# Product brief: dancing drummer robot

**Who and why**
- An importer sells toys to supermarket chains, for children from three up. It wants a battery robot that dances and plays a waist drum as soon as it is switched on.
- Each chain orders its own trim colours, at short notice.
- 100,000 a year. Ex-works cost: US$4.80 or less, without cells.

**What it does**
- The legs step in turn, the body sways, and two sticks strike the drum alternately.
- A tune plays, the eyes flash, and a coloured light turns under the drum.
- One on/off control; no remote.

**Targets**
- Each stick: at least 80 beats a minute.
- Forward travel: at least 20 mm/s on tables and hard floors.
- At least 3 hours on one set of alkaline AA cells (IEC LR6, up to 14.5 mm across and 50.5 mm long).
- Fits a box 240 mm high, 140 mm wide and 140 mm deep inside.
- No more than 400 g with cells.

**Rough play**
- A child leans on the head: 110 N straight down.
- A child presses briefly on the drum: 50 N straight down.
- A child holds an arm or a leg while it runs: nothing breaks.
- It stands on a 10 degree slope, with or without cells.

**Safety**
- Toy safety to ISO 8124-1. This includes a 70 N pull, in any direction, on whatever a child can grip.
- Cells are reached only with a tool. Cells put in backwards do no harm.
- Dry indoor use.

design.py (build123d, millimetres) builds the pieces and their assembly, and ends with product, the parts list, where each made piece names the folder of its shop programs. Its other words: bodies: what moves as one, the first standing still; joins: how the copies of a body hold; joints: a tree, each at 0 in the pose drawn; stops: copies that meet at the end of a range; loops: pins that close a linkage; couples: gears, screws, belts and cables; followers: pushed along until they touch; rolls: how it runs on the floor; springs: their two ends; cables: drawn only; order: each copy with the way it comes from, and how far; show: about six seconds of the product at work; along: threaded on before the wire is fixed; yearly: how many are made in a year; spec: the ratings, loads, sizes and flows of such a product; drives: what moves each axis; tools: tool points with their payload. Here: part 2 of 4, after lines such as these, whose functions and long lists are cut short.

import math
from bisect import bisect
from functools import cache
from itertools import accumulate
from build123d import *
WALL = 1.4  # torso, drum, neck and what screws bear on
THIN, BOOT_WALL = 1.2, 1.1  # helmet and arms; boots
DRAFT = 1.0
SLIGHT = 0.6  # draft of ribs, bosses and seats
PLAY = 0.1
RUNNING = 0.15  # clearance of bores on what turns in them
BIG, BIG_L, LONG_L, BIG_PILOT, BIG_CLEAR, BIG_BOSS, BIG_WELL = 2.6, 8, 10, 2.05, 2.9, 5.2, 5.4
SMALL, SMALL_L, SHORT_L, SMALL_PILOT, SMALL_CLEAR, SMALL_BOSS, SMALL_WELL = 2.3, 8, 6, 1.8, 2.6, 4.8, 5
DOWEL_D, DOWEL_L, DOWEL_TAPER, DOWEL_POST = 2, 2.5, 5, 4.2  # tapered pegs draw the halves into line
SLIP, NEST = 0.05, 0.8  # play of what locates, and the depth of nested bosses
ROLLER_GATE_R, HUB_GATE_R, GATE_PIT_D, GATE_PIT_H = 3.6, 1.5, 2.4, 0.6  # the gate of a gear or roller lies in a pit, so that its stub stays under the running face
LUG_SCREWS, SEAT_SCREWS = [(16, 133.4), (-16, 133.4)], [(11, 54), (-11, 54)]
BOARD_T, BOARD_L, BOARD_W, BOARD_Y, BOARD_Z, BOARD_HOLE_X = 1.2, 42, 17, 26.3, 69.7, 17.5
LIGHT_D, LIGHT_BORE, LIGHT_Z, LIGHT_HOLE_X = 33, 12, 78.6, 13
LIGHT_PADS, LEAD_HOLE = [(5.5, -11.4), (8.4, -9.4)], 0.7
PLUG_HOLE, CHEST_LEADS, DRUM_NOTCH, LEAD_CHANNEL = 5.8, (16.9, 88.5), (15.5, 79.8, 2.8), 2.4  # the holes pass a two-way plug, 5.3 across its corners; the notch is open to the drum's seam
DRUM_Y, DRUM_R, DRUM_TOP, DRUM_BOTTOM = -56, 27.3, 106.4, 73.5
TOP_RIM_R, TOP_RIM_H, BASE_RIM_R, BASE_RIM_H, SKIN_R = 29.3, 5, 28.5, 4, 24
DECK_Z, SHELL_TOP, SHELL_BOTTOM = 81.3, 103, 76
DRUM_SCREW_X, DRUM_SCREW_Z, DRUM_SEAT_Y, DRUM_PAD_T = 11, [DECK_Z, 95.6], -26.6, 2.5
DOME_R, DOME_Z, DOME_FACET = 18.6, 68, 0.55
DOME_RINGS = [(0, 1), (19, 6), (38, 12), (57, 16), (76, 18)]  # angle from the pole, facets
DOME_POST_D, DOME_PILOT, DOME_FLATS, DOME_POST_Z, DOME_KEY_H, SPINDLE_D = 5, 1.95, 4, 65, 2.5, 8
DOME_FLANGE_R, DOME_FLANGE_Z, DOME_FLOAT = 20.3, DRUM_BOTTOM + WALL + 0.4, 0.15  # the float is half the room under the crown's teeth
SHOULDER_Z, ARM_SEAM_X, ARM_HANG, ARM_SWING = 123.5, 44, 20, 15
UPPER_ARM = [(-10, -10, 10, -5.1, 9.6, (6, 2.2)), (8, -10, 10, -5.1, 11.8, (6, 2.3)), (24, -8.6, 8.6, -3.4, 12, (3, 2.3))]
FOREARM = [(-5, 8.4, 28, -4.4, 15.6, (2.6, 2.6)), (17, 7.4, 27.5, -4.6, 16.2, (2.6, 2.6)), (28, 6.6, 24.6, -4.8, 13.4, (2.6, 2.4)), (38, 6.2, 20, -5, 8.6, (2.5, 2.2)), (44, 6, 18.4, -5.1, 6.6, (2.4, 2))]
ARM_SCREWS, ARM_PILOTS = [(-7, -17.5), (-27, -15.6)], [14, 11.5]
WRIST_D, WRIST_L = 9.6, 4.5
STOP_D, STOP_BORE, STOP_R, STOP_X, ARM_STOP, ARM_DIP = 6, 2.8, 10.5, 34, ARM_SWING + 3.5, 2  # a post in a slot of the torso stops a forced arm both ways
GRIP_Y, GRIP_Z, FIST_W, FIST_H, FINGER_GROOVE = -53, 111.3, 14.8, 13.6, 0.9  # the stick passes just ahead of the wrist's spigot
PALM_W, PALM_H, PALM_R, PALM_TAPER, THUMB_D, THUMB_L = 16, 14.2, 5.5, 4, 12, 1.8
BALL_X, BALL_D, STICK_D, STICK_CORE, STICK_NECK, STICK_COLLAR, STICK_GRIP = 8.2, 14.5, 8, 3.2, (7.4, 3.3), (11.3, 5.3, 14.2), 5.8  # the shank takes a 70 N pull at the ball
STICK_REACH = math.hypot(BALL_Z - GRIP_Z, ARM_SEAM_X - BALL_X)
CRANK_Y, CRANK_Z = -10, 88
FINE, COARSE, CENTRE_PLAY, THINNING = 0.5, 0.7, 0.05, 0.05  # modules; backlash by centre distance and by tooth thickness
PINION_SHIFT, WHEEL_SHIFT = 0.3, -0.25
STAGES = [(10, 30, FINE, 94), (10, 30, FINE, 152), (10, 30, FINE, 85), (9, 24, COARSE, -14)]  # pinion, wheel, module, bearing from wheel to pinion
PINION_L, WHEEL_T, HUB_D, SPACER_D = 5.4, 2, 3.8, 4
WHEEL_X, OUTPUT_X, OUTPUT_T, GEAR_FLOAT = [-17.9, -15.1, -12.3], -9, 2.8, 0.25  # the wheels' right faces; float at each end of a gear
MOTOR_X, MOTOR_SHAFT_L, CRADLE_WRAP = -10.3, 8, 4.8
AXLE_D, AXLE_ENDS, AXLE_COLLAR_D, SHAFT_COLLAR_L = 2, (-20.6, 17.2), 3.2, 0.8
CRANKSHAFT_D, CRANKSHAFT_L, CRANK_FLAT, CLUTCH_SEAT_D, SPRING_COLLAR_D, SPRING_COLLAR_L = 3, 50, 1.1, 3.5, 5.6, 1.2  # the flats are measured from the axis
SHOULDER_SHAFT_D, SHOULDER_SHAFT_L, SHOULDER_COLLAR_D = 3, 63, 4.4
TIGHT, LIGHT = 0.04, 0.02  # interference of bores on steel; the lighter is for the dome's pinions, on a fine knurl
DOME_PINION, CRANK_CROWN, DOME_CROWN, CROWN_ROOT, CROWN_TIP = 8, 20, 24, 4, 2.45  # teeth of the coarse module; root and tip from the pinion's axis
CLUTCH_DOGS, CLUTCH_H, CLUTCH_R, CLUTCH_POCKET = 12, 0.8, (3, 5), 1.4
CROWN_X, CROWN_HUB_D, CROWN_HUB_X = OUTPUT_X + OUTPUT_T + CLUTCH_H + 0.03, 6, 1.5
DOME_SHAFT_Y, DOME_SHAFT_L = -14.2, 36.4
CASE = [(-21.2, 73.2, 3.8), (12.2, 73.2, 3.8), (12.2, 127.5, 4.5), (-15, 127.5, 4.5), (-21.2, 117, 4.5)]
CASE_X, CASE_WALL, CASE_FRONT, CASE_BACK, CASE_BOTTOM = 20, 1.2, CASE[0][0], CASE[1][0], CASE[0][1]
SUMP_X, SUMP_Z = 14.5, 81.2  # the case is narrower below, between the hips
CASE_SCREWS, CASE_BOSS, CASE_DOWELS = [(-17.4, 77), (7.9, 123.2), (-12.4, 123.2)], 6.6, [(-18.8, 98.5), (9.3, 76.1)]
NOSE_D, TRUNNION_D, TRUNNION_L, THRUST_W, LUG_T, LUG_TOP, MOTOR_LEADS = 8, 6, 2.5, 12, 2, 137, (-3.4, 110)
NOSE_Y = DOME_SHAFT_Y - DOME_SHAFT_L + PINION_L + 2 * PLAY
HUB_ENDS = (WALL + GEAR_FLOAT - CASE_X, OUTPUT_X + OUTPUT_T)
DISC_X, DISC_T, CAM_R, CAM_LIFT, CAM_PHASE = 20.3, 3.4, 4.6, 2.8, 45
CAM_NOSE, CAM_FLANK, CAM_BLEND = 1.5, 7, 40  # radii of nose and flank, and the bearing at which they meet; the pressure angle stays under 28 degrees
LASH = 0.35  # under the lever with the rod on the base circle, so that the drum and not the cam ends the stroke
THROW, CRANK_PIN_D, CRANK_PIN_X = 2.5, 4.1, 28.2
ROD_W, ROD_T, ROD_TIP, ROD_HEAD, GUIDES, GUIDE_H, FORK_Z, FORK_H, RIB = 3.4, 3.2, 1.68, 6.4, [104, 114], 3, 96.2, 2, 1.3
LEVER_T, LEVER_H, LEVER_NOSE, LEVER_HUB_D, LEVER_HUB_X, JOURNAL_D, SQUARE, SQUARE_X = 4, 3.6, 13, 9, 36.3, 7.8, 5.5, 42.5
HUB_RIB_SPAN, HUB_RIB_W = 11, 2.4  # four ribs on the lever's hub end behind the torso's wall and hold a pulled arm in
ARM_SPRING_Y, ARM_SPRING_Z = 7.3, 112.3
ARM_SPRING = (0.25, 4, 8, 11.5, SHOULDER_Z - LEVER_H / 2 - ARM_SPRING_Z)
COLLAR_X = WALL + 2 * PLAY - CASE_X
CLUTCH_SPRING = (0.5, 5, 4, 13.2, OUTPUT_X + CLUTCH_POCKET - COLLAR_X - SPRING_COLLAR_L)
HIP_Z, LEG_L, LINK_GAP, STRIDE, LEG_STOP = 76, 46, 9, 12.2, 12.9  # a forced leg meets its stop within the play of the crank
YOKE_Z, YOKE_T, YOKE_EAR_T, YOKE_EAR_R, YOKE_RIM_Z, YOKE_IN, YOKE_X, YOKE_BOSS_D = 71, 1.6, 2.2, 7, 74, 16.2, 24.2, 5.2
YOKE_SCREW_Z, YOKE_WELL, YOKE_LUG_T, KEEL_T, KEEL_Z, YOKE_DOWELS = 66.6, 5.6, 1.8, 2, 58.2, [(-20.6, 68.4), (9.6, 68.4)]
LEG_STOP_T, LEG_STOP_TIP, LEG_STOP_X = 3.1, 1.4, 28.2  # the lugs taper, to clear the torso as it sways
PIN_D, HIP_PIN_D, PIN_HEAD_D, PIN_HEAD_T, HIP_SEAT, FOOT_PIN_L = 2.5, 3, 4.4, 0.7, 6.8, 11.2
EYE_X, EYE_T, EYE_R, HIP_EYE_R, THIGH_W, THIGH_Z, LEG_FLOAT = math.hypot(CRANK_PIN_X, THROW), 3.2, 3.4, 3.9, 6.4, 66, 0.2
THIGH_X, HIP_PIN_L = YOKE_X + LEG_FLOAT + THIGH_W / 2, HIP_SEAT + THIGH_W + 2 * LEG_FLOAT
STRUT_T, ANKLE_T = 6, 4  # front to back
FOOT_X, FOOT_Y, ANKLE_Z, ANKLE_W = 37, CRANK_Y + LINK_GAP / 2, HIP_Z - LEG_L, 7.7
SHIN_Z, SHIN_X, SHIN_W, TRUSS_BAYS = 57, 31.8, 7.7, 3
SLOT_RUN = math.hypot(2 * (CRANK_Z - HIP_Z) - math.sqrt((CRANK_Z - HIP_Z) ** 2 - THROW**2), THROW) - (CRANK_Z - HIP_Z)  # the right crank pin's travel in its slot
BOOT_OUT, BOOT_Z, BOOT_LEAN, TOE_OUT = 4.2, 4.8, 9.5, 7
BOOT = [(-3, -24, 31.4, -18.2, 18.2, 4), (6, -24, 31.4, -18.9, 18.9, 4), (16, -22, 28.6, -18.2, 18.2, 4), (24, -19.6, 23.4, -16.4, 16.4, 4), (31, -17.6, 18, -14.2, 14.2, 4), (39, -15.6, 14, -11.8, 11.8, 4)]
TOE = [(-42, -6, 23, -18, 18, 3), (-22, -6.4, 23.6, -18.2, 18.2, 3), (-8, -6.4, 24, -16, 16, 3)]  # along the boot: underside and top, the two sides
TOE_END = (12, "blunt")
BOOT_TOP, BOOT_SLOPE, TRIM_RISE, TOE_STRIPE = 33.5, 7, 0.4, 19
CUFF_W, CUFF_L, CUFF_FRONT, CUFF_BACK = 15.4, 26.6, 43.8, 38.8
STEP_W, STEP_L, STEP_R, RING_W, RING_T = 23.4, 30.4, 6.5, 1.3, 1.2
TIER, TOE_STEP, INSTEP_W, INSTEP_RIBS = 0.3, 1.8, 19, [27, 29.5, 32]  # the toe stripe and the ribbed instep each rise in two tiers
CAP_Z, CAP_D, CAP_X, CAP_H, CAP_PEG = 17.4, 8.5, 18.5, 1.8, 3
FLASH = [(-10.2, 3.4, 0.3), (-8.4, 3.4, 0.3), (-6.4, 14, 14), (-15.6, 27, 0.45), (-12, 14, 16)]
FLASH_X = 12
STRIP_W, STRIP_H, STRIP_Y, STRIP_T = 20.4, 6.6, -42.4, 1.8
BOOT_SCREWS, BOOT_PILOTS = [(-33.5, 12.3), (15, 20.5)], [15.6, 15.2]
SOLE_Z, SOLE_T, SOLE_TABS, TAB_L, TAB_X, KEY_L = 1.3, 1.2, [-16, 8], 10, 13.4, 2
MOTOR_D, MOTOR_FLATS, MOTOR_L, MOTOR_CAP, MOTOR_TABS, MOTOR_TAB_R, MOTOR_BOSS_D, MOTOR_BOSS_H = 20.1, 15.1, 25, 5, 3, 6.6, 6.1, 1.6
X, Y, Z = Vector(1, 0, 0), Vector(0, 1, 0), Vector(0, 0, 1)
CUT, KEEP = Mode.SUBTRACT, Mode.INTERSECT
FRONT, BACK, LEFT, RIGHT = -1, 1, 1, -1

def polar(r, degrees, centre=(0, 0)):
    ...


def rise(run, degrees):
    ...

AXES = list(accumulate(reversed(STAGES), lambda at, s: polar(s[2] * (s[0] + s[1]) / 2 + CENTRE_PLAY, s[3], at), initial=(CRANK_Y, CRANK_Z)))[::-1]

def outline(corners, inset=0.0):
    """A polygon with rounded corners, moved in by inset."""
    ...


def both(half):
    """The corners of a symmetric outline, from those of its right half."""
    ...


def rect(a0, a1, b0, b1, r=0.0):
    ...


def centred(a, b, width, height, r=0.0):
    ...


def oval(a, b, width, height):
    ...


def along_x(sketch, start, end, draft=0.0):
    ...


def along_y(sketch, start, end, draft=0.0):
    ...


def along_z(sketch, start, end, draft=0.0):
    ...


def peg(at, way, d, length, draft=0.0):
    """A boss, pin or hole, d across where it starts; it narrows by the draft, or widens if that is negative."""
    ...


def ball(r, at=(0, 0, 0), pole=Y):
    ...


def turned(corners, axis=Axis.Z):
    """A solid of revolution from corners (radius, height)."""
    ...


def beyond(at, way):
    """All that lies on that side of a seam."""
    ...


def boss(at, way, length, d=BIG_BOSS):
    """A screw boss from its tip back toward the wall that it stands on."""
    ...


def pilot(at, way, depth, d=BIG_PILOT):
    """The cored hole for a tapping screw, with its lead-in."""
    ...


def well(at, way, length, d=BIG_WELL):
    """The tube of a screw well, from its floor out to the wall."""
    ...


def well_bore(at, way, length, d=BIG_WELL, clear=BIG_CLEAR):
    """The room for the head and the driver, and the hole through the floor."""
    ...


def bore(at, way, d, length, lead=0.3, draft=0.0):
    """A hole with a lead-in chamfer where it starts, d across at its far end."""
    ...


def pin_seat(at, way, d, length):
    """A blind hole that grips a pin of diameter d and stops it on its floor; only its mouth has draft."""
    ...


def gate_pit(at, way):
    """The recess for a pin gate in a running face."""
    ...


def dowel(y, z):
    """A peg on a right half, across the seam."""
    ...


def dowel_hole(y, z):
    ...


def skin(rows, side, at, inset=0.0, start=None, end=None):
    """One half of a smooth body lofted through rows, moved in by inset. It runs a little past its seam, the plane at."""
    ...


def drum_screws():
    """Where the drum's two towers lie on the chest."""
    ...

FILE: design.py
# ---------------------------------------------------------------- drum and dome, about the drum's axis


def drum_holes():
    """The holes in the drum's back: four screws, the hollows of their towers and the gearbox's nose."""
    seat, (low, high) = DRUM_SEAT_Y - DRUM_Y, DRUM_SCREW_Z
    return [*(pilot((x, y - DRUM_Y, z), -Y, BIG_L, BIG_PILOT) for x, y, z in drum_screws()),
            *(along_y(centred(s * DRUM_SCREW_X, (low + high) / 2, 3, high - low - BIG_BOSS, 1), seat + 0.5, seat - BIG_L, SLIGHT) for s in (LEFT, RIGHT)),
            bore((0, DRUM_R, CRANK_Z), -Y, NOSE_D + 2 * PLAY, 4)]


def make_drum_shell():
    inside, up, down, hub = DRUM_R - WALL - 0.1, rise(SHELL_TOP - DECK_Z, SLIGHT), rise(DECK_Z - SHELL_BOTTOM, SLIGHT), SPINDLE_D / 2 + PLAY
    low, high, seat, r = DECK_Z + WALL / 2 - THIN, DECK_Z + WALL / 2, DRUM_SEAT_Y - DRUM_Y, BIG_BOSS / 2 + 0.2
    with BuildPart() as shell:
        add(turned([(DRUM_R - down, SHELL_BOTTOM), (DRUM_R, DECK_Z), (DRUM_R - up, SHELL_TOP), (inside + up, SHELL_TOP), (inside, high), (hub + 1.5, high), (hub + 1.5, high + 0.5), (hub + 0.3, high + 0.5),
                    (hub, high), (hub, LIGHT_Z - BOARD_T), (hub + 1.4, LIGHT_Z - BOARD_T), (hub + 1.5, low), (inside, low), (inside + down, SHELL_BOTTOM)]))
        for s in (LEFT, RIGHT):
            x = s * DRUM_SCREW_X
            tower = along_y(rect(x - r, x + r, DECK_Z - r, DRUM_SCREW_Z[1] + r, r - 0.2), seat - BIG_L - 1.5, seat)
            add([along_z(rect(x - r, x + r, seat - BIG_L - 1.5, seat), DECK_Z, DECK_Z + way * 20, SLIGHT) & tower for way in (1, -1)])
            add([peg((s * LIGHT_HOLE_X, 0, DECK_Z), Z * way, SMALL_BOSS + 0.2, length, SLIGHT) for way, length in ((1, LIGHT_Z + SHORT_L + 0.8 - DECK_Z), (-1, DECK_Z - LIGHT_Z))])
            add(pilot((s * LIGHT_HOLE_X, 0, LIGHT_Z), Z, SHORT_L - 0.4, SMALL_PILOT), mode=CUT)
        add([peg((*polar(DOME_R, 90 + 120 * k), DECK_Z), -Z, 2.4, DECK_Z - DOME_FLANGE_Z - THIN - DOME_FLOAT, SLIGHT) for k in range(3)])  # take a push on the dome off the gears
        x, top, width = DRUM_NOTCH
        add([*drum_holes(), along_z(rect(x - width / 2, x + width / 2, DRUM_R - 10, DRUM_R + 1), SHELL_BOTTOM - 1, top, DRAFT)], mode=CUT)
    return shell.part


def make_drum_top():
    seat, bead, low = DRUM_R - rise(SHELL_TOP - DECK_Z, SLIGHT) + 0.06, TOP_RIM_H / 2 - 0.1, DRUM_TOP - TOP_RIM_H
    with BuildPart() as top:
        add(turned([(0, DRUM_TOP), (SKIN_R, DRUM_TOP), (SKIN_R + 0.5, DRUM_TOP - 0.4), (SKIN_R + 1, DRUM_TOP), (TOP_RIM_R, DRUM_TOP, bead + 0.5), (TOP_RIM_R, low, bead - 0.8), (seat + 0.3, low), (seat, low + 0.3),
                    (seat, SHELL_TOP), (seat - 1.2, SHELL_TOP), (seat - 1.3, DRUM_TOP - WALL, 1), (0, DRUM_TOP - WALL)]))
    return top.part


def make_drum_base():
    seat, high = DRUM_R - rise(DECK_Z - SHELL_BOTTOM, SLIGHT) + 0.06, DRUM_BOTTOM + BASE_RIM_H
    with BuildPart() as base:
        add(turned([(DOME_R + 0.4, DRUM_BOTTOM), (BASE_RIM_R, DRUM_BOTTOM, 2.4), (BASE_RIM_R, high, 0.7), (seat + 0.2, high), (seat, high - 0.3), (seat, SHELL_BOTTOM), (seat - 1.3, SHELL_BOTTOM),
                    (seat - 1.4, DRUM_BOTTOM + WALL, 0.5), (DOME_R + 0.4, DRUM_BOTTOM + WALL)]))
    return base.part


def dome_form(inset=0.0):
    """Half a ball with a short skirt."""
    r = DOME_R - inset
    with BuildPart() as form:
        with BuildSketch(Plane.XZ):
            with BuildLine():
                CenterArc((0, DOME_Z), r, -90, 90)
                Polyline((r, DOME_Z), (r + rise(9, DRAFT), DOME_Z + 9), (0, DOME_Z + 9), (0, DOME_Z - r))
            make_face()
        revolve(axis=Axis.Z)
    return form.part


def dome_key(grow=0.0):
    with BuildSketch() as key:
        Circle(DOME_POST_D / 2 + grow)
        Rectangle(DOME_POST_D + 1, DOME_FLATS + 2 * grow, mode=KEEP)
    return key.sketch


def make_dome():
    with BuildPart() as dome:
        add(dome_form())
        ways = [Vector(*polar(math.sin(math.radians(tilt)), 360 * (k + 0.25) / count + 7 * ring), -math.cos(math.radians(tilt))) for ring, (tilt, count) in enumerate(DOME_RINGS) for k in range(count)]
        for way in ways:
            add(peg(Z * DOME_Z + way * (DOME_R - DOME_FACET), way, 12, 2), mode=CUT)
        add(peg((0, 0, DOME_FLANGE_Z), Z, 2 * DOME_FLANGE_R, THIN))
        add([dome_form(THIN + DOME_FACET), beyond((0, 0, DOME_FLANGE_Z + THIN), Z)], mode=CUT)
        add(peg((0, 0, DOME_POST_Z - DOME_KEY_H), -Z, DOME_POST_D, DOME_POST_Z - DOME_KEY_H - DOME_Z + DOME_R - WALL, -SLIGHT))
        extrude(Plane.XY.offset(DOME_POST_Z) * dome_key(), -DOME_KEY_H)
        add(pilot((0, 0, DOME_POST_Z), -Z, 13, DOME_PILOT), mode=CUT)
    return dome.part


def make_light_board():
    with BuildPart() as board:
        with BuildSketch():
            Circle(LIGHT_D / 2)
            Circle(LIGHT_BORE / 2, mode=CUT)
            with GridLocations(2 * LIGHT_HOLE_X, 0, 2, 1):
                Circle(SMALL_CLEAR / 2, mode=CUT)
            with Locations(*LIGHT_PADS):
                Circle(LEAD_HOLE / 2, mode=CUT)
        extrude(amount=BOARD_T)
    return board.part


# ---------------------------------------------------------------- arms, about the shoulder axis on the seam; +x is outward on the left

INNER, OUTER = -1, 1
WRIST = Vector(0, -FOREARM[-1][0], GRIP_Z - SHOULDER_Z)
STOP_BEARING = 270 + (ARM_STOP - ARM_DIP) / 2


@cache
def arm_form(side, inset=0.0):
    """Half of the bent arm, from the shoulder to the spigot of the wrist."""
    hang = Vector(0, *polar(1, 270 - ARM_HANG))
    with BuildPart() as form:
        add(skin(UPPER_ARM, side, Plane((0, 0, 0), x_dir=hang, z_dir=X), inset, start=(10, "dome" if side == OUTER else "barrel"), end=(8, "dome")))
        add(skin(FOREARM, side, Plane((0, 0, 0), x_dir=-Y, z_dir=X), inset, start=(11, "dome")))
        add(peg(WRIST + Y * 3, -Y, WRIST_D - 1.8 * inset, WRIST_L + 3 + inset))
    return form.part


def arm_half(side):
    with BuildPart() as half:
        add(arm_form(side))
        add([arm_form(side, THIN), beyond((0, 0, 0), X * -side)], mode=CUT)
    return half.part


def arm_sockets():
    """The inner half's screw wells, and the square socket for the lever."""
    depth = SQUARE_X - ARM_SEAM_X
    return [*(well_bore((-NEST, y, z), -X, 8, SMALL_WELL, SMALL_CLEAR) for y, z in ARM_SCREWS), along_x(centred(0, 0, SQUARE + 0.2, SQUARE + 0.2), depth - 5, depth, SLIGHT), peg((depth - 1, 0, 0), X, SMALL_CLEAR, 4)]


def stop_core():
    return peg((0.5, *polar(STOP_R, STOP_BEARING)), -X, STOP_BORE, ARM_SEAM_X - STOP_X - 1, SLIGHT)


@cache
def make_left_arm_inner():
    """The stop post runs through to the seam, where a web ties it to the hub."""
    within = arm_form(INNER, THIN - 0.4)
    with BuildPart() as inner:
        add(arm_half(INNER))
        add([well((0, y, z), -X, 8, SMALL_WELL) & within for y, z in ARM_SCREWS])
        add(peg((0, 0, 0), -X, 10, 4.4, -DRAFT))
        add(peg((0, *polar(STOP_R, STOP_BEARING)), -X, STOP_D + 0.1, ARM_SEAM_X - STOP_X, SLIGHT))
        add(along_x(Rot(0, 0, STOP_BEARING) * rect(4, STOP_R, -1.6, 1.6), -4.3, -0.2, SLIGHT))
        add([*arm_sockets(), stop_core(), *(bore((0, y, z), -X, SMALL_BOSS + SLIP, NEST) for y, z in ARM_SCREWS)], mode=CUT)
    return inner.part


@cache
def make_left_arm_outer():
    within = arm_form(OUTER, THIN - 0.4)
    with BuildPart() as outer:
        add(arm_half(OUTER))
        for (y, z), depth in zip(ARM_SCREWS, ARM_PILOTS):
            add([boss((0, y, z), X, 20, SMALL_BOSS) & within, peg((0, y, z), -X, SMALL_BOSS, NEST)])
            add(pilot((-NEST, y, z), X, depth + NEST, SMALL_PILOT), mode=CUT)
    return outer.part


def mirrored(piece):
    with BuildPart() as other:
        add(piece.mirror(Plane.YZ))
    return other.part


def make_right_arm_inner():
    return mirrored(make_left_arm_inner())


def make_right_arm_outer():
    return mirrored(make_left_arm_outer())


def fist_room():
    r, mouth_y = WRIST_D / 2 + PLAY, WRIST.Y - GRIP_Y
    return turned([(0, mouth_y + 0.5), (r + 0.3, mouth_y + 0.5), (r + 0.3, mouth_y), (r + rise(WRIST_L, SLIGHT), mouth_y - 0.4), (r, mouth_y - WRIST_L), (r - 0.25, -4.4, 4.2), (0, -4.4)], Axis.Y)


def fist_grip():
    """Its mouth is flared, so that a bent stick meets no edge."""
    return bore((-PALM_W / 2 - THUMB_L, 0, 0), X, STICK_D + RUNNING, PALM_W / 2 + THUMB_L + STICK_GRIP + PLAY, 0.5)


def make_fist():
    """Four fingers curled round the stick, on a palm that caps the wrist."""
    finger, r = FIST_W / 4, FIST_H / 2
    with BuildPart() as fist:
        with BuildSketch():
            with BuildLine():
                edges = [(k - 2) * finger for k in range(5)]
                drops = [2.8, FINGER_GROOVE + 0.2, FINGER_GROOVE, FINGER_GROOVE + 0.2, 2.8]
                for k in range(4):
                    ThreePointArc((edges[k], drops[k] - r), (edges[k] + finger / 2, -r + 0.7 * (k in (0, 3))), (edges[k + 1], drops[k + 1] - r))
                Polyline((edges[4], drops[4] - r), (edges[4] + 0.3, 0), (edges[0] - 0.3, 0), (edges[0], drops[0] - r))
            make_face()
        revolve(axis=Axis.X)
        for end, taper, blend in ((-2.2, DRAFT, 1.8), (WRIST.Y - GRIP_Y, PALM_TAPER, 0.7)):  # knuckles, and the palm that narrows to the wrist
            palm = along_y(centred(0, 0, PALM_W, PALM_H, PALM_R), 0, end, taper)
            add(palm.fillet(blend, palm.faces().sort_by(Axis.Y)[-(end > 0)].edges()))
        add(turned([(0, FIST_W / 2 - 1), (THUMB_D / 2, FIST_W / 2 - 1), (STICK_D / 2 + 1.3, PALM_W / 2 + THUMB_L, 0.5), (0, PALM_W / 2 + THUMB_L)], Axis((0, 0, 0), -X)))  # thumb and forefinger round the stick
        add([fist_room(), fist_grip()], mode=CUT)
    return fist.part


def stick_form(inset=0.0):
    """Ball, collar and shank along x, from the middle of the ball."""
    (neck_x, neck_r), (collar_x, collar_r, shank_x), end = STICK_NECK, STICK_COLLAR, STICK_REACH + STICK_GRIP
    head = [(0, 4), (neck_r - inset, 4), (neck_r - inset, neck_x + inset / 2, 0.5), (collar_r + 0.4 - 1.4 * inset, collar_x, 1.2)]
    tail = [(STICK_CORE / 2, shank_x - inset), (STICK_CORE / 2, end - inset), (0, end - inset)] if inset else [(STICK_D / 2, shank_x, 0.8), (STICK_D / 2, end - 0.4), (STICK_D / 2 - 0.4, end), (0, end)]
    return ball(BALL_D / 2 - inset, pole=X) + turned(head + tail, Axis.X)


def make_stick_half():
    """Two of these, one turned over, make a stick; each has a peg and a socket in the ball."""
    at = BALL_D / 2 - 2.6
    with BuildPart() as half:
        add(stick_form())
        add([stick_form(WALL), beyond((0, 0, 0), Y)], mode=CUT)
        add([peg((0, 0, s * at), -Y, 3.4, 6, -DRAFT) & ball(BALL_D / 2 - 0.5) for s in (1, -1)])
        add(peg((0, 0, at), Y, 1.5, 1.5))
        add(peg((0, 0, -at), -Y, 1.6, 2), mode=CUT)
    return half.part


def make_arm_lever():
    """The pushrod lifts its nose, and the spring its tail; the same either way up. Drawn at its place along the shoulder axis."""
    h, seat, journal_x = LEVER_H / 2, ARM_SPRING[1] / 2 + 0.3, ARM_SEAM_X + UPPER_ARM[0][3] - 0.05
    side = [(-LEVER_NOSE, h, 0.8), (ARM_SPRING_Y + seat, h), (ARM_SPRING_Y + seat, h + 0.8), (ARM_SPRING_Y + seat + 1.2, h + 0.8, 0.4)]
    with BuildPart() as lever:
        add(along_x(outline(side + [(c[0], -c[1], *c[2:]) for c in reversed(side)]), DISC_X, DISC_X + LEVER_T))
        add([peg((DISC_X + LEVER_T / 2, 0, 0), X * way, LEVER_HUB_D, length, SLIGHT) for way, length in ((-1, LEVER_T / 2), (1, LEVER_HUB_X - DISC_X - LEVER_T / 2))])
        add([along_x(Rot(0, 0, turn) * centred(0, 0, HUB_RIB_SPAN, HUB_RIB_W), DISC_X + LEVER_T / 2, LEVER_HUB_X, SLIGHT) for turn in (45, -45)])
        add(peg((LEVER_HUB_X, 0, 0), X, JOURNAL_D, journal_x - LEVER_HUB_X))
        add(along_x(centred(0, 0, SQUARE + 0.1, SQUARE + 0.1, 0.5), journal_x, SQUARE_X, SLIGHT))
        add([bore((DISC_X, 0, 0), X, SHOULDER_SHAFT_D + RUNNING, SHOULDER_SHAFT_L / 2 + 0.5 - DISC_X, draft=SLIGHT), pilot((SQUARE_X, 0, 0), -X, SMALL_L + 1, SMALL_PILOT)], mode=CUT)
    return lever.part


def make_pushrod():
    """From the cam at z = 0 up to the lever; the head keeps it from dropping through its guides."""
    w, top, head = ROD_W / 2, SHOULDER_Z - LEVER_H / 2 - LASH - CRANK_Z - CAM_R, GUIDES[1] + GUIDE_H + 0.3 - CRANK_Z - CAM_R
    with BuildPart() as rod:
        add(along_x(outline(both([(w, 0, ROD_TIP), (w, head), (ROD_HEAD / 2, head), (ROD_HEAD / 2, head + 1.6, 0.5), (w, head + 1.6), (w, top, w - 0.2)])), -ROD_T / 2, ROD_T / 2))
    return rod.part


# ---------------------------------------------------------------- gears and shafts, each about its own z


def spur(teeth, module, shift):
    """An involute outline of 20 degrees with a tooth on +x; pinions have their tips topped."""
    pitch, pressure = module * teeth / 2, math.radians(20)
    base, root, tip = pitch * math.cos(pressure), pitch + module * (shift - 1.25), pitch + module * (shift + (0.85 if shift > 0 else 1))
    involute = lambda a: math.tan(a) - a
    thick = module * (math.pi / 2 + 2 * shift * math.tan(pressure)) - THINNING
    half = lambda r: math.degrees(thick / (2 * pitch) + involute(pressure) - involute(math.acos(min(base / r, 1))))
    start, edges = max(base, root), []
    flank = [start, (2 * start + tip) / 3, tip]
    for k in range(teeth):
        at = 360 * k / teeth
        for way in (-1, 1):
            edges.append(Edge.make_three_point_arc(*(polar(r, at + way * half(r)) for r in flank)))
            edges += [Edge.make_line(polar(root, at + way * half(start)), polar(start, at + way * half(start)))] if root < start else []
        edges.append(Edge.make_line(polar(tip, at - half(tip)), polar(tip, at + half(tip))))
        edges.append(Edge.make_line(polar(root, at + half(start)), polar(root, at + 360 / teeth - half(start))))
    return Face(Wire(edges))


def pinion_teeth(stage):
    return spur(STAGES[stage][0], STAGES[stage][2], PINION_SHIFT)


def wheel_teeth(stage):
    return spur(STAGES[stage][1], STAGES[stage][2], WHEEL_SHIFT)


def pressed_pinion(teeth, interference):
    """Pressed on until it is flush with the shaft's end."""
    with BuildPart() as pinion:
        extrude(teeth, PINION_L, dir=Z)
        add(bore((0, 0, PINION_L), -Z, AXLE_D - interference, PINION_L, 0.15), mode=CUT)
    return pinion.part


def make_pinion():
    return pressed_pinion(pinion_teeth(0), TIGHT)


def make_dome_pinion():
    return pressed_pinion(spur(DOME_PINION, COARSE, PINION_SHIFT), LIGHT)


def compound_gear(stage, pinion_end):
    """The wheel of one stage on z = 0, with the pinion of the next; its hub reaches to the gearbox's wall, and its spacer to the axle's collar."""
    low, high, top = (x - WHEEL_X[stage] for x in (HUB_ENDS[0], pinion_end, HUB_ENDS[1]))
    with BuildPart() as gear:
        extrude(wheel_teeth(stage), WHEEL_T, dir=Z)
        add(along_z(pinion_teeth(stage + 1), WHEEL_T, high))
        add(peg((0, 0, 0), -Z, HUB_D, -low, SLIGHT))
        if top > high:
            add(peg((0, 0, high), Z, SPACER_D, top - high, SLIGHT))
            add(peg((0, 0, high), Z, AXLE_D + PLAY, top - high, -SLIGHT), mode=CUT)
        add([bore((0, 0, top), -Z, AXLE_D + PLAY, top - low, 0.15), gate_pit((HUB_GATE_R, 0, low), Z)], mode=CUT)
    return gear.part


def make_first_gear():
    return compound_gear(0, WHEEL_X[1] + WHEEL_T + PLAY)


def make_second_gear():
    return compound_gear(1, WHEEL_X[2] + WHEEL_T + PLAY)


def make_third_gear():
    return compound_gear(2, HUB_ENDS[1])


def dogs(base, way, phase):
    """The clutch's ring of face teeth, with flanks of about 45 degrees."""
    flank = lambda r, half=math.pi / CLUTCH_DOGS: Wire.make_polygon([(r, -r * 0.86 * half, base), (r, r * 0.86 * half, base), (r, r * 0.1 * half, base + way * CLUTCH_H), (r, -r * 0.1 * half, base + way * CLUTCH_H)])
    dog = Solid.make_loft([flank(r) for r in CLUTCH_R], ruled=True)
    return [dog.rotate(Axis.Z, 360 * (k + phase) / CLUTCH_DOGS) for k in range(CLUTCH_DOGS)]


def make_output_gear():
    with BuildPart() as gear:
        extrude(wheel_teeth(3), OUTPUT_T, dir=Z)
        add(dogs(OUTPUT_T, 1, 0))
        add([peg((0, 0, 0), Z, CLUTCH_SPRING[1] + 0.3, CLUTCH_POCKET), peg((0, 0, 0), Z, CLUTCH_SEAT_D + PLAY, OUTPUT_T), bore((0, 0, CLUTCH_POCKET), Z, CLUTCH_SEAT_D + PLAY, 1, 0.2)], mode=CUT)
    return gear.part


def crown_teeth(teeth):
    """Face teeth for the pinion, whose axis lies in z = 0; a gap lies on +x. Their flanks flatten toward the rim."""
    pitch = COARSE * teeth / 2

    def section(r, root, tip):
        return Wire.make_polygon([(r, -root / 2, -CROWN_ROOT), (r, root / 2, -CROWN_ROOT), (r, tip / 2, -CROWN_TIP), (r, -tip / 2, -CROWN_TIP)])

    tooth = Solid.make_loft([section(pitch - 0.15, 1.15, 0.5), section(pitch * 1.16, 1.85, 0.3)], ruled=True)
    return [tooth.rotate(Axis.Z, 360 * (k + 0.5) / teeth) for k in range(teeth)]


def crown_r(teeth):
    return COARSE * teeth * 0.58 + 0.2


def make_clutch_crown():
    """Pressed on the crankshaft up to its shoulder: its back takes the output gear's drive, its face turns the dome shaft."""
    with BuildPart() as crown:
        add([peg((0, 0, CROWN_X), Z, 2 * crown_r(CRANK_CROWN), -CROWN_ROOT - CROWN_X), peg((0, 0, -CROWN_ROOT), Z, CROWN_HUB_D, CROWN_HUB_X + CROWN_ROOT, SLIGHT)])
        add(crown_teeth(CRANK_CROWN) + dogs(CROWN_X, -1, 0.5))
        add(bore((0, 0, CROWN_X), Z, CRANKSHAFT_D - TIGHT, CROWN_HUB_X - CROWN_X, 0.1), mode=CUT)
    return crown.part


def dome_crown_well():
    return well_bore((0, 0, DOME_POST_Z - CRANK_Z), Z, CRANK_Z - DOME_POST_Z, SMALL_WELL, SMALL_CLEAR)


def make_dome_crown():
    """Its hub runs in the drum's deck and carries the dome."""
    under, end = -CROWN_ROOT - WALL, DOME_POST_Z - DOME_KEY_H + PLAY - CRANK_Z
    with BuildPart() as crown:
        add([peg((0, 0, under), Z, 2 * crown_r(DOME_CROWN), WALL), peg((0, 0, under), -Z, SPINDLE_D + 0.05, under - end, SLIGHT)])
        add(crown_teeth(DOME_CROWN))
        add([dome_crown_well(), along_z(dome_key(0.05), end - 1, DOME_POST_Z - CRANK_Z)], mode=CUT)
    return crown.part


def cam_flank_centre():
    return polar(CAM_NOSE - CAM_FLANK, CAM_BLEND, (CAM_R + CAM_LIFT - CAM_NOSE, 0))


def rod_rest():
    """How far a pushrod stands above the base circle when its crank pin is upright; less than the lash."""
    centre, along = Vector(cam_flank_centre()), Vector(polar(1, CAM_PHASE))
    return centre.dot(along) + math.sqrt((CAM_FLANK + ROD_TIP) ** 2 - centre.cross(along).length ** 2) - ROD_TIP - CAM_R


def make_crank_disc():
    """A cam of two lobes with the crank pin on +x. The flat in its bore lies square to the pin, so that the two discs stand half a turn apart."""
    flank = [polar(CAM_FLANK, bearing, cam_flank_centre()) for bearing in (CAM_BLEND, 70, 100)]
    other = [(x, -y) for x, y in flank]
    with BuildPart() as disc:
        with BuildSketch():
            with BuildLine():
                ThreePointArc(other[0], (CAM_R + CAM_LIFT, 0), flank[0])
                ThreePointArc(*flank)
                Line(flank[-1], other[-1])
                ThreePointArc(*other)
            lobe = make_face(mode=Mode.PRIVATE)
            Circle(CAM_R)
            add([Rot(0, 0, CAM_PHASE + turn) * lobe for turn in (0, 180)])
        extrude(amount=DISC_T)
        end, r, depth = CRANK_PIN_X + EYE_T / 2 - DISC_X, CRANK_PIN_D / 2, CRANKSHAFT_L / 2 + 0.2 - DISC_X
        add(turned([(0, DISC_T), (r, DISC_T), (r, end - 0.3), (r - 0.3, end), (0, end)], Axis((THROW, 0, 0), Z)))
        add(peg((0, 0, DISC_T), Z, CRANKSHAFT_D + 2.8, depth + 0.9 - DISC_T, DRAFT))
        add(bore((0, 0, 0), Z, CRANKSHAFT_D - TIGHT, depth) & beyond((0, TIGHT / 2 - CRANK_FLAT, 0), Y), mode=CUT)
    return disc.part


def shaft_profile(d, start, end, steps=()):
    """Wire with chamfered ends; each step is a diameter, from and to."""
    middle = [corner for wide, low, high in steps for corner in ((wide / 2, low), (wide / 2, high))]
    middle = [(d / 2, middle[0][1]), *middle, (d / 2, middle[-1][1])] if steps else []
    return [(0, start), (d / 2 - 0.2, start), (d / 2, start + 0.3), *middle, (d / 2, end - 0.3), (d / 2 - 0.2, end), (0, end)]


def gear_axle_profile():
    collar = HUB_ENDS[1] + GEAR_FLOAT
    return shaft_profile(AXLE_D, *AXLE_ENDS, [(AXLE_COLLAR_D, collar, collar + SHAFT_COLLAR_L)])


def crankshaft_profile():
    """A collar seats the clutch spring; the output gear turns on the step that stops the crown."""
    spring = COLLAR_X + SPRING_COLLAR_L
    return shaft_profile(CRANKSHAFT_D, -CRANKSHAFT_L / 2, CRANKSHAFT_L / 2, [(SPRING_COLLAR_D, COLLAR_X, spring), (CLUTCH_SEAT_D, spring, CROWN_X)])


def shoulder_shaft_profile():
    seat = CASE_X - 2 * WALL
    return shaft_profile(SHOULDER_SHAFT_D, -SHOULDER_SHAFT_L / 2, SHOULDER_SHAFT_L / 2, [(SHOULDER_COLLAR_D, seat - SHAFT_COLLAR_L, seat)])


def pin_profile(d, length):
    """The head bears on z = 0."""
    return [(0, -length), (d / 2 - 0.2, -length), (d / 2, 0.3 - length), (d / 2, 0), (PIN_HEAD_D / 2, 0), (PIN_HEAD_D / 2, PIN_HEAD_T - 0.3), (PIN_HEAD_D / 2 - 0.3, PIN_HEAD_T), (0, PIN_HEAD_T)]


def revolved(profile):
    with BuildPart() as piece:
        with BuildSketch(Plane.XZ):
            add(outline(profile))
        revolve(axis=Axis.Z)
    return piece.part


def make_gear_axle():
    return revolved(gear_axle_profile())


def make_dome_shaft():
    return revolved(shaft_profile(AXLE_D, 0, DOME_SHAFT_L))


def make_crankshaft():
    """A flat at each end, both in one plane, clocks a crank disc, and its shoulder stops it."""
    with BuildPart() as shaft:
        add(revolved(crankshaft_profile()))
        add([along_z(rect(CRANK_FLAT, CRANKSHAFT_D, -CRANKSHAFT_D, CRANKSHAFT_D), s * DISC_X, s * CRANKSHAFT_L) for s in (LEFT, RIGHT)], mode=CUT)
    return shaft.part


def make_shoulder_shaft():
    return revolved(shoulder_shaft_profile())


def make_hip_pin():
    return revolved(pin_profile(HIP_PIN_D, HIP_PIN_L))


def make_foot_pin():
    return revolved(pin_profile(PIN_D, FOOT_PIN_L))


# ---------------------------------------------------------------- gearbox and yoke


def motor_outline(grow=0.0):
    with BuildSketch() as sketch:
        Circle(MOTOR_D / 2 + grow)
        Rectangle(2 * MOTOR_D, MOTOR_FLATS + 2 * grow, mode=KEEP)
    return sketch.sketch


ROD_X, SPRING_X = DISC_X + ROD_T / 2, DISC_X + LEVER_T / 2


def case_windows(s):
    """The ways of the pushrod and the arm spring, cored from inside under their bridges."""
    rod = [along_x(centred(CRANK_Y, z + GUIDE_H / 2, ROD_W + 0.75, GUIDE_H + 0.7), 0, s * (ROD_X + ROD_T / 2 + RUNNING), SLIGHT) for z in GUIDES]
    return rod + [along_x(centred(ARM_SPRING_Y, GUIDES[1] + GUIDE_H / 2, ARM_SPRING[1] + 0.8, GUIDE_H + 0.7), 0, s * (SPRING_X + ARM_SPRING[1] / 2 + 0.2), SLIGHT)]


def case_depth(z):
    """From the seam into the side wall, at that height."""
    return (CASE_X if z > SUMP_Z else SUMP_X) - WALL + 0.5


def case_wells():
    return [well_bore((0, y, z), X, CASE_X + 1, SMALL_WELL, SMALL_CLEAR) for y, z in CASE_SCREWS]


def case_cores():
    """The right half's bosses are hollow from outside, as far as the screws don't reach."""
    return [peg((-SMALL_L - 1, y, z), -X, CASE_BOSS - 2 * WALL, CASE_X, -SLIGHT) for y, z in CASE_SCREWS]


def nose_bore():
    return peg((0, CASE_FRONT + 3, CRANK_Z), -Y, AXLE_D + RUNNING, CASE_FRONT + 3.5 - NOSE_Y)


def case_form(s, wall=0.0, side_wall=0.0):
    """Half of the case, or the room inside its walls; the sump is narrower than the rest."""
    return along_x(outline(CASE, wall), 0, s * (CASE_X - side_wall), SLIGHT) - along_x(rect(-40, 40, 50, SUMP_Z + wall), s * (CASE_X + 1), s * (SUMP_X - side_wall), SLIGHT)

def case_half(s):
    inside, pocket = CASE_X - WALL, ARM_SPRING[1] / 2 + 0.2
    seat_x = MOTOR_X + MOTOR_L + PLAY if s == LEFT else MOTOR_X
    at_motor = Pos(*AXES[0])
    with BuildPart() as half:
        add(case_form(s))
        add(along_x(rect(CASE_FRONT - PLAY, CASE_BACK + PLAY, CASE_BOTTOM, CASE_BOTTOM + CASE[0][2], 0.3), 0, s * THRUST_W / 2, SLIGHT))  # meets the yoke's ears at their roots
        add(along_x(rect(-LUG_T / 2, LUG_T / 2, CASE[2][1] - 1, LUG_TOP), 0, s * CASE_X, SLIGHT))
        add(peg((0, CASE_FRONT + 1, CRANK_Z), -Y, NOSE_D, CASE_FRONT + 1 - NOSE_Y) & along_x(rect(NOSE_Y, 0, CRANK_Z - NOSE_D, CRANK_Z + NOSE_D), 0, s * NOSE_D, SLIGHT))
        add(peg((0, CASE_BACK - 1, CRANK_Z), Y, TRUNNION_D, TRUNNION_L + 1))
        add([case_form(s, CASE_WALL, WALL), beyond((0, 0, 0), X * -s)], mode=CUT)
        add([peg((0, y, z), X * s, DOWEL_POST, case_depth(z), -SLIGHT) for y, z in CASE_DOWELS])
        cradle = along_x(at_motor * motor_outline(1.6), s * (inside + 0.5), seat_x - s * 8, SLIGHT)
        webs = [rect(CASE_FRONT + 1, AXES[0][0], AXES[0][1] - CRADLE_WRAP, AXES[0][1] + CRADLE_WRAP), centred(CASE_SCREWS[2][0], CASE_SCREWS[2][1] - 3.5, 5.6, 5)]  # to the wall and the nearest boss
        cradle += [along_x(web, s * (inside + 0.5), seat_x - s * 8, SLIGHT) for web in webs]
        cradle -= [along_x(at_motor * motor_outline(0.15), seat_x - s * 9, seat_x, SLIGHT), along_x(at_motor * motor_outline(-1.3), seat_x - s, s * inside, SLIGHT)]
        cradle -= along_x(rect(CASE_FRONT, AXES[0][0], AXES[0][1] + 1.6 - CRADLE_WRAP, AXES[0][1] - 1.6 + CRADLE_WRAP), 0, s * CASE_X, SLIGHT)  # leaves two ribs in front
        add(cradle - along_x(rect(-20, 10, 90, AXES[0][1] - CRADLE_WRAP + 0.3), 0, -CASE_X, SLIGHT) if s == RIGHT else cradle)
        for z in GUIDES:
            add(along_x(centred(CRANK_Y, z + GUIDE_H / 2, ROD_W + 2 * RIB, GUIDE_H), s * (CASE_X - 0.5), s * (ROD_X + ROD_T / 2 + RUNNING + 1.1), SLIGHT))
        add([along_x(centred(CRANK_Y + way * (ROD_W + RIB + 0.2) / 2, FORK_Z + FORK_H / 2, RIB, FORK_H), s * (CASE_X - 0.5), s * (ROD_X + ROD_T / 2), SLIGHT) for way in (FRONT, BACK)])  # takes the cam's side thrust just above it
        cup = along_x(rect(ARM_SPRING_Y - pocket - RIB, ARM_SPRING_Y + pocket + RIB, ARM_SPRING_Z - RIB, GUIDES[1] + GUIDE_H), s * (CASE_X - 0.5), s * (SPRING_X + pocket + 1.1), SLIGHT)
        add(cup - along_x(rect(ARM_SPRING_Y - pocket, ARM_SPRING_Y + pocket, ARM_SPRING_Z - 0.06, GUIDES[1]), s * (SPRING_X + pocket + 1.5), s * CASE_X, SLIGHT))
        add(peg((s * inside, 0, SHOULDER_Z), X * -s, SHOULDER_SHAFT_D + 3, WALL, SLIGHT))
        add(case_windows(s), mode=CUT)
        add([bore((s * (inside - WALL), 0, SHOULDER_Z), X * s, SHOULDER_SHAFT_D + (-TIGHT if s == LEFT else PLAY), 4), nose_bore()], mode=CUT)
        x, z = LUG_SCREWS[0]
        add(along_y(rect(s * (x - BIG_CLEAR / 2), s * 25, z - BIG_CLEAR / 2, z + BIG_CLEAR / 2, BIG_CLEAR / 2 - 0.05), -3, 3), mode=CUT)
    return half.part


def make_left_gearbox_half():
    """The three axles are pressed to the floors of its posts, and stand there while the gears go on."""
    inside, post_x = CASE_X - WALL, CASE_X - WALL - 6.5
    with BuildPart() as half:
        add(case_half(LEFT))
        add([well((0, y, z), X, case_depth(z), SMALL_WELL) for y, z in CASE_SCREWS])
        add([peg((inside + 0.5, y, z), -X, d + 3, 7, SLIGHT) for (y, z), d in zip(AXES[1:], (AXLE_D, AXLE_D, AXLE_D, CRANKSHAFT_D))])
        add(along_x(rect(AXES[3][0] - 1.5, AXES[3][0] + 1.5, SUMP_Z + 0.5, AXES[3][1]), inside + 0.5, post_x + 0.3, SLIGHT))
        add([pin_seat((post_x, y, z), X, AXLE_D, AXLE_ENDS[1] - post_x) for y, z in AXES[1:4]], mode=CUT)
        add([bore((post_x, CRANK_Y, CRANK_Z), X, CRANKSHAFT_D + RUNNING, CASE_X - post_x, draft=SLIGHT), peg((inside - 1, *MOTOR_LEADS), X, PLUG_HOLE, 4), *case_wells()], mode=CUT)
        add([dowel_hole(*at) for at in CASE_DOWELS], mode=CUT)
    return half.part


def make_right_gearbox_half():
    inside = CASE_X - WALL
    with BuildPart() as half:
        add(case_half(RIGHT))
        for y, z in CASE_SCREWS:
            add(boss((0, y, z), -X, case_depth(z), CASE_BOSS))
            add(pilot((0, y, z), -X, SMALL_L - 0.3, SMALL_PILOT), mode=CUT)
        add(case_cores(), mode=CUT)
        add([dowel(*at) for at in CASE_DOWELS])
        add([bore((-inside, y, z), -X, AXLE_D + SLIP, WALL, 0.4) for y, z in AXES[1:4]], mode=CUT)
        add(bore((-inside, CRANK_Y, CRANK_Z), -X, CRANKSHAFT_D + RUNNING, WALL, 0.2), mode=CUT)
    return half.part


LEG_STOP_Y = LINK_GAP / 2 + STRUT_T / 2 / math.cos(math.radians(LEG_STOP)) + rise(HIP_Z - YOKE_SCREW_Z + YOKE_WELL / 2, LEG_STOP)  # from midway between strut and link
YOKE_SCREWS = [FOOT_Y + way * (LEG_STOP_Y - YOKE_WELL / 2 - PLAY) for way in (FRONT, BACK)]


def yoke_room(s):
    """The room in which the gearbox rocks."""
    return along_x(rect(CASE_FRONT - 0.25, CASE_BACK + 0.25, YOKE_Z, 110), 0, s * YOKE_IN, SLIGHT)


def yoke_seats():
    """The bearings of the gearbox's nose and trunnion."""
    return [peg((0, CASE_FRONT, CRANK_Z), -Y, NOSE_D + RUNNING, 3), peg((0, CASE_BACK, CRANK_Z), Y, TRUNNION_D + RUNNING, 3)]


def yoke_wells(s):
    """The hollows of the two girders: screw wells in the left half, and cores behind the bosses in the right."""
    return [along_x(centred(y, YOKE_SCREW_Z, YOKE_WELL, YOKE_WELL, 1.2), s * (LEG_STOP_X + 1), s * (YOKE_LUG_T if s == LEFT else SMALL_L - 1), SLIGHT) for y in YOKE_SCREWS]


def yoke_half(s):
    """Stands on the legs and carries the body on its fore-and-aft trunnions. Two box girders run from hip to hip, screwed high above their keels, and end in the legs' stops."""
    front, back, hips, r = CASE_FRONT - 0.25 - YOKE_EAR_T, CASE_BACK + 0.25 + YOKE_EAR_T, (CRANK_Y, CRANK_Y + LINK_GAP), YOKE_BOSS_D / 2
    side_x, low, reach = YOKE_IN + YOKE_T, YOKE_SCREW_Z - YOKE_WELL / 2 - THIN, LEG_STOP_Y + LEG_STOP_T
    plan = [(0, front - 1), (s * (YOKE_IN - 5), front - 1), (s * (side_x + 1), FOOT_Y - reach), (s * (side_x + 1), FOOT_Y + reach), (s * (YOKE_IN - 5), back + 1), (0, back + 1)]
    face = [(0, 60), (s * 20, 60), (s * 20, YOKE_RIM_Z - 1), (s * (YOKE_EAR_R + 0.2), YOKE_RIM_Z, 3), (s * YOKE_EAR_R, CRANK_Z + YOKE_EAR_R, YOKE_EAR_R - 1), (0, CRANK_Z + YOKE_EAR_R + 0.1)]
    middle = Pos(FOOT_Y, 0)
    with BuildPart() as half:
        add(along_x(rect(front, back, YOKE_Z - YOKE_T, 100, 1.5), 0, s * side_x, SLIGHT))
        add(yoke_room(s), mode=CUT)
        add(along_z(outline(plan), 50, 110), mode=KEEP)
        add(along_y(outline(face), -40, 40), mode=KEEP)
        add(along_x(middle * outline(both([(reach - 0.5, YOKE_Z - 1), (reach - 0.5, YOKE_Z + 0.5), (LINK_GAP / 2 + 1.6, HIP_Z + r, 4)])), s * YOKE_IN, s * YOKE_X, SLIGHT))
        add(along_x(centred(FOOT_Y, (YOKE_Z + HIP_Z + r - YOKE_T) / 2, LINK_GAP - YOKE_BOSS_D, HIP_Z + r - YOKE_T - YOKE_Z, 0.8), s * (YOKE_X + 1), s * side_x, SLIGHT), mode=CUT)
        for way, hip, screw in zip((FRONT, BACK), hips, YOKE_SCREWS):
            keel, stop, outer = screw - way * (YOKE_WELL / 2 + KEEL_T), FOOT_Y + way * LEG_STOP_Y, FOOT_Y + way * reach
            girder = [(keel, YOKE_Z), (keel, KEEL_Z - 1), (keel + way * KEEL_T, KEEL_Z - 1), (keel + way * KEEL_T, low), (outer, low, 0.8), (outer, YOKE_Z, 0.8)]
            add(along_x(outline(girder), 0, s * YOKE_X, SLIGHT) & along_y(outline([(0, KEEL_Z), (s * (YOKE_X + 1), low), (s * (YOKE_X + 1), HIP_Z), (0, HIP_Z)]), -30, 30))
            lug = [(stop, YOKE_Z - 0.3), (stop, low + THIN), (stop + way * rise(THIN - 0.3, LEG_STOP), low + 0.3), (stop + way * (LEG_STOP_T - 0.3), low + 0.3, 1.5), (stop + way * (LEG_STOP_T - 0.3), YOKE_Z - 0.3, 1)]
            taper = [(s * (YOKE_X - 1), stop - way), (s * (LEG_STOP_X + 1), stop - way), (s * LEG_STOP_X, stop + way * LEG_STOP_TIP), (s * YOKE_X, stop + way * LEG_STOP_T)]
            add(along_x(outline(lug), s * YOKE_X, s * LEG_STOP_X, SLIGHT) & along_z(outline(taper), KEEL_Z, HIP_Z))
            add(along_x(outline([(hip + way * 5.2, YOKE_Z, 0.4), (hip - way * 0.8, YOKE_Z, 0.4), (hip + way * 2.6, HIP_Z - 1.8, 0.4)]), s * (YOKE_X + 1), s * side_x, SLIGHT), mode=CUT)
            add(pin_seat((s * YOKE_X, hip, HIP_Z), X * -s, HIP_PIN_D, HIP_SEAT), mode=CUT)  # its depth leaves the leg its float
            add(peg((-1, screw, YOKE_SCREW_Z), X, SMALL_CLEAR, 5) if s == LEFT else pilot((0, screw, YOKE_SCREW_Z), -X, SMALL_L, SMALL_PILOT), mode=CUT)
        add([peg((0, y, z), X * s, DOWEL_POST, DOWEL_L + 2.2, SLIGHT) for y, z in YOKE_DOWELS])
        add([*yoke_wells(s), *yoke_seats()], mode=CUT)
        add([(dowel_hole if s == LEFT else dowel)(*at) for at in YOKE_DOWELS], mode=CUT if s == LEFT else Mode.ADD)
    return half.part


def make_left_yoke_half():
    return yoke_half(LEFT)


def make_right_yoke_half():
    return yoke_half(RIGHT)


# ---------------------------------------------------------------- legs, drawn as on the left, with the hip at y = 0


def leg_holes():
    return [peg((20, 0, z), X, d + RUNNING, 25) for z, d in ((HIP_Z, HIP_PIN_D), (ANKLE_Z, PIN_D))]


def leg_bar(top):
    """A splayed bar with an eye at the hip and at the ankle, and truss ribs on both faces."""
    edges = [(EYE_X, EYE_T, CRANK_Z + 5), (EYE_X, EYE_T, CRANK_Z - 5), (THIGH_X, THIGH_W, HIP_Z + HIP_EYE_R + PLAY), (THIGH_X, THIGH_W, THIGH_Z), (SHIN_X, SHIN_W, SHIN_Z), (FOOT_X, ANKLE_W, ANKLE_Z + EYE_R), (FOOT_X, ANKLE_W, ANKLE_Z - 5)]
    low, high = ANKLE_Z + 6, SHIN_Z + 2
    step = (high - low) / TRUSS_BAYS
    across = lambda z, way: (SHIN_X + (FOOT_X - SHIN_X) * (SHIN_Z - z) / (SHIN_Z - ANKLE_Z - EYE_R) + way * (SHIN_W / 2 - 1.3), z)
    with BuildPart() as bar:
        with BuildSketch(Plane.YZ.offset(20)):
            add(outline(both([(ANKLE_T / 2, ANKLE_Z), (STRUT_T / 2, SHIN_Z), (STRUT_T / 2, HIP_Z)])))
            with Locations((0, ANKLE_Z)):
                Circle(EYE_R)
            with Locations((0, (HIP_Z + top) / 2)):
                SlotCenterToCenter(top - HIP_Z, 2 * HIP_EYE_R, rotation=90) if top > HIP_Z else Circle(HIP_EYE_R)
        extrude(amount=25)
        add(along_y(outline([(x - w / 2, z) for x, w, z in edges] + [(x + w / 2, z) for x, w, z in reversed(edges)]), -5, 5), mode=KEEP)
        pockets = [[(SHIN_X - 3.2, high + 1.2), (SHIN_X + 1.1, high + 1.2), (THIGH_X + 1.3, THIGH_Z), (THIGH_X + 1.3, HIP_Z - 4.5), (THIGH_X - 1.3, HIP_Z - 4.5), (THIGH_X - 1.3, THIGH_Z)]]  # up the thigh
        for k in range(2 * TRUSS_BAYS + 1):
            z, way = low + k * step / 2, (-1) ** (k + 1)
            pockets.append([across(max(z - step / 2 + 0.4, low), way), across(min(z + step / 2 - 0.4, high), way), across(z, -way * 0.55)])
        add([along_y(outline([(*at, 0.4) for at in pocket]), face * 0.7, face * 3.2) for pocket in pockets for face in (FRONT, BACK)], mode=CUT)
        add(leg_holes(), mode=CUT)
    return bar.part


def crank_eye():
    """The left strut's hole for the crank pin, relieved on both sides so that the pin can tilt as the body sways."""
    r, land = (CRANK_PIN_D + RUNNING) / 2, 0.5
    half = [(r, land), (r + 0.3, EYE_T / 2 + 0.2), (0, EYE_T / 2 + 0.2)]
    return Plane((EYE_X, 0, CRANK_Z), x_dir=Y, z_dir=X).location * turned(half + [(r, -z) for r, z in reversed(half)])


def crank_slot():
    return along_x(oval(0, CRANK_Z + SLOT_RUN / 2, CRANK_PIN_D + RUNNING, CRANK_PIN_D + SLOT_RUN + 0.5), 20, 45)


def make_left_strut():
    with BuildPart() as strut:
        add(leg_bar(CRANK_Z))
        add(crank_eye(), mode=CUT)
    return strut.part


def make_right_strut():
    with BuildPart() as strut:
        add(leg_bar(CRANK_Z + SLOT_RUN / 2))
        add(crank_slot(), mode=CUT)
    return strut.part


def make_leg_link():
    return leg_bar(HIP_Z)


# ---------------------------------------------------------------- boots


def boot_place(s):
    """The boot on its sole: toed out, and leaning with the leg."""
    return Pos(s * BOOT_OUT, 0, BOOT_Z) * Rot(0, 0, s * TOE_OUT) * Rot(0, -s * BOOT_LEAN, 0)


@cache
def shank(inset=0.0):
    return skin([(z, -back, -front, *rest) for z, front, back, *rest in BOOT], 1, Plane((0, 0, 0), x_dir=Z, z_dir=X), inset)


@cache
def toe_cap(inset=0.0):
    return skin(TOE, 1, Plane((0, 0, 0), x_dir=Y, z_dir=X), inset, start=TOE_END)


def top_outline(width, length, r, inset=0.0):
    """A rounded oblong whose ends have draft from the seam."""
    return outline(both([(0, -length / 2 - 0.15), (width / 2, -length / 2, r), (width / 2, length / 2, r), (0, length / 2 + 0.15)]), inset)


def boot_side(top, slope, bottom):
    """What lies between the welt and a top that falls toward the heel."""
    return along_x(outline([(-50, bottom), (40, bottom), (40, top - rise(40, slope)), (-50, top + rise(50, slope))]), -0.6, 25, SLIGHT)


@cache
def boot_form(inset=0.0):
    """The +x half of the boot; its room is open at the cuff and under the welt."""
    cuff_slope = math.degrees(math.atan((CUFF_FRONT - CUFF_BACK) / CUFF_L))
    with BuildPart() as form:
        add([shank(inset), toe_cap(inset)])
        add(boot_side(BOOT_TOP - inset, BOOT_SLOPE, -0.2 - inset / 2), mode=KEEP)
        add(along_z(top_outline(STEP_W, STEP_L, STEP_R, inset), BOOT_TOP - 4, 60) & boot_side(BOOT_TOP + RING_T + 0.3 - inset, BOOT_SLOPE, 0))
        add(along_z(top_outline(CUFF_W, CUFF_L, 3.6, inset), BOOT_TOP - 5 - inset, 60) & boot_side((CUFF_FRONT + CUFF_BACK) / 2 + inset / 2, cuff_slope, 0))
    return form.part


def toe_notch():
    return along_x(rect(-50, -34, -3, SOLE_Z + STRIP_H + 0.3), -1, STRIP_W / 2 + 0.8, SLIGHT)


@cache
def boot_half():
    proud = (toe_cap(-TIER) & along_x(rect(-50, -18, SOLE_Z + STRIP_H + 0.7, 30), 0, TOE_STRIPE / 2 + TOE_STEP, SLIGHT),
             toe_cap(-2 * TIER) & along_x(rect(-50, -18.5, SOLE_Z + STRIP_H + 2, 30), 0, TOE_STRIPE / 2, SLIGHT),
             shank(-TIER) & along_x(rect(-25, -10, INSTEP_RIBS[0] - 6, INSTEP_RIBS[-1] + 2), 0, INSTEP_W / 2, SLIGHT),
             *(shank(-2 * TIER) & along_x(rect(-25, -10, z - 0.6, z + 0.6), 0, 7.5, SLIGHT) for z in INSTEP_RIBS))
    with BuildPart() as half:
        add(boot_form())
        add(list(proud))
        add(peg((CAP_X, 0, CAP_Z), -X, CAP_D + 1.5, 4, -10))
        add([boot_form(BOOT_WALL), beyond((0, 0, 0), -X), toe_notch()], mode=CUT)
        for y in SOLE_TABS:  # the sole's edge lies between two tabs, and is notched for the key that joins them
            add(along_x(centred(y, SOLE_Z + SOLE_T / 2, KEY_L, SOLE_T + 1), 20, TAB_X, SLIGHT) & boot_form(BOOT_WALL - 0.4))
            add([along_x(centred(y, z, TAB_L, 1.2), 20, TAB_X, SLIGHT) & boot_form(BOOT_WALL - 0.4) for z in (SOLE_Z - 0.65, SOLE_Z + SOLE_T + 0.65)])
        add([along_x(outline(FLASH), FLASH_X - 4, 25), bore((CAP_X, 0, CAP_Z), -X, CAP_PEG + PLAY, 5)], mode=CUT)
    return half.part


def boot_wells():
    return [well_bore((0, y, z), X, 22, SMALL_WELL, SMALL_CLEAR) for y, z in BOOT_SCREWS]


def make_boot_boss_half():
    with BuildPart() as half:
        add(boot_half())
        for (y, z), depth in zip(BOOT_SCREWS, BOOT_PILOTS):
            add(boss((0, y, z), X, 22, SMALL_BOSS) & boot_form(BOOT_WALL - 0.4))
            add(pilot((0, y, z), X, depth, SMALL_PILOT), mode=CUT)
    return half.part


def make_boot_well_half():
    with BuildPart() as half:
        add(boot_half())
        add([well((0, y, z), X, 22, SMALL_WELL) & boot_form(BOOT_WALL - 0.4) for y, z in BOOT_SCREWS])
        add(boot_wells(), mode=CUT)
    return mirrored(half.part)


def make_ankle_ring():
    """Slips over the step under the cuff and holds the tops of the two halves together."""
    with BuildPart() as ring:
        with BuildSketch():
            add(top_outline(STEP_W, STEP_L + 0.4, STEP_R, -PLAY - RING_W))
            add(top_outline(STEP_W, STEP_L + 0.4, STEP_R, -PLAY), mode=CUT)
        extrude(amount=RING_T)
    return ring.part


def make_ankle_cap():
    r = CAP_D / 2
    return revolved([(0, -WALL - 0.5), (CAP_PEG / 2 - 0.3, -WALL - 0.5), (CAP_PEG / 2, -WALL - 0.2), (CAP_PEG / 2, 0), (r, 0), (r, 0.8, 0.3), (r - 2.2, CAP_H, 2), (0, CAP_H)])


@cache
def make_left_boot_flash():
    """The crescent behind the toe cap, on a boot's left side."""
    with BuildPart() as flash:
        add(along_x(outline(FLASH, 0.04), FLASH_X - 4, 25) & (shank(-TRIM_RISE) + toe_cap(-TRIM_RISE)))
        add(boot_form(BOOT_WALL), mode=CUT)
    return flash.part


def make_right_boot_flash():
    return mirrored(make_left_boot_flash())
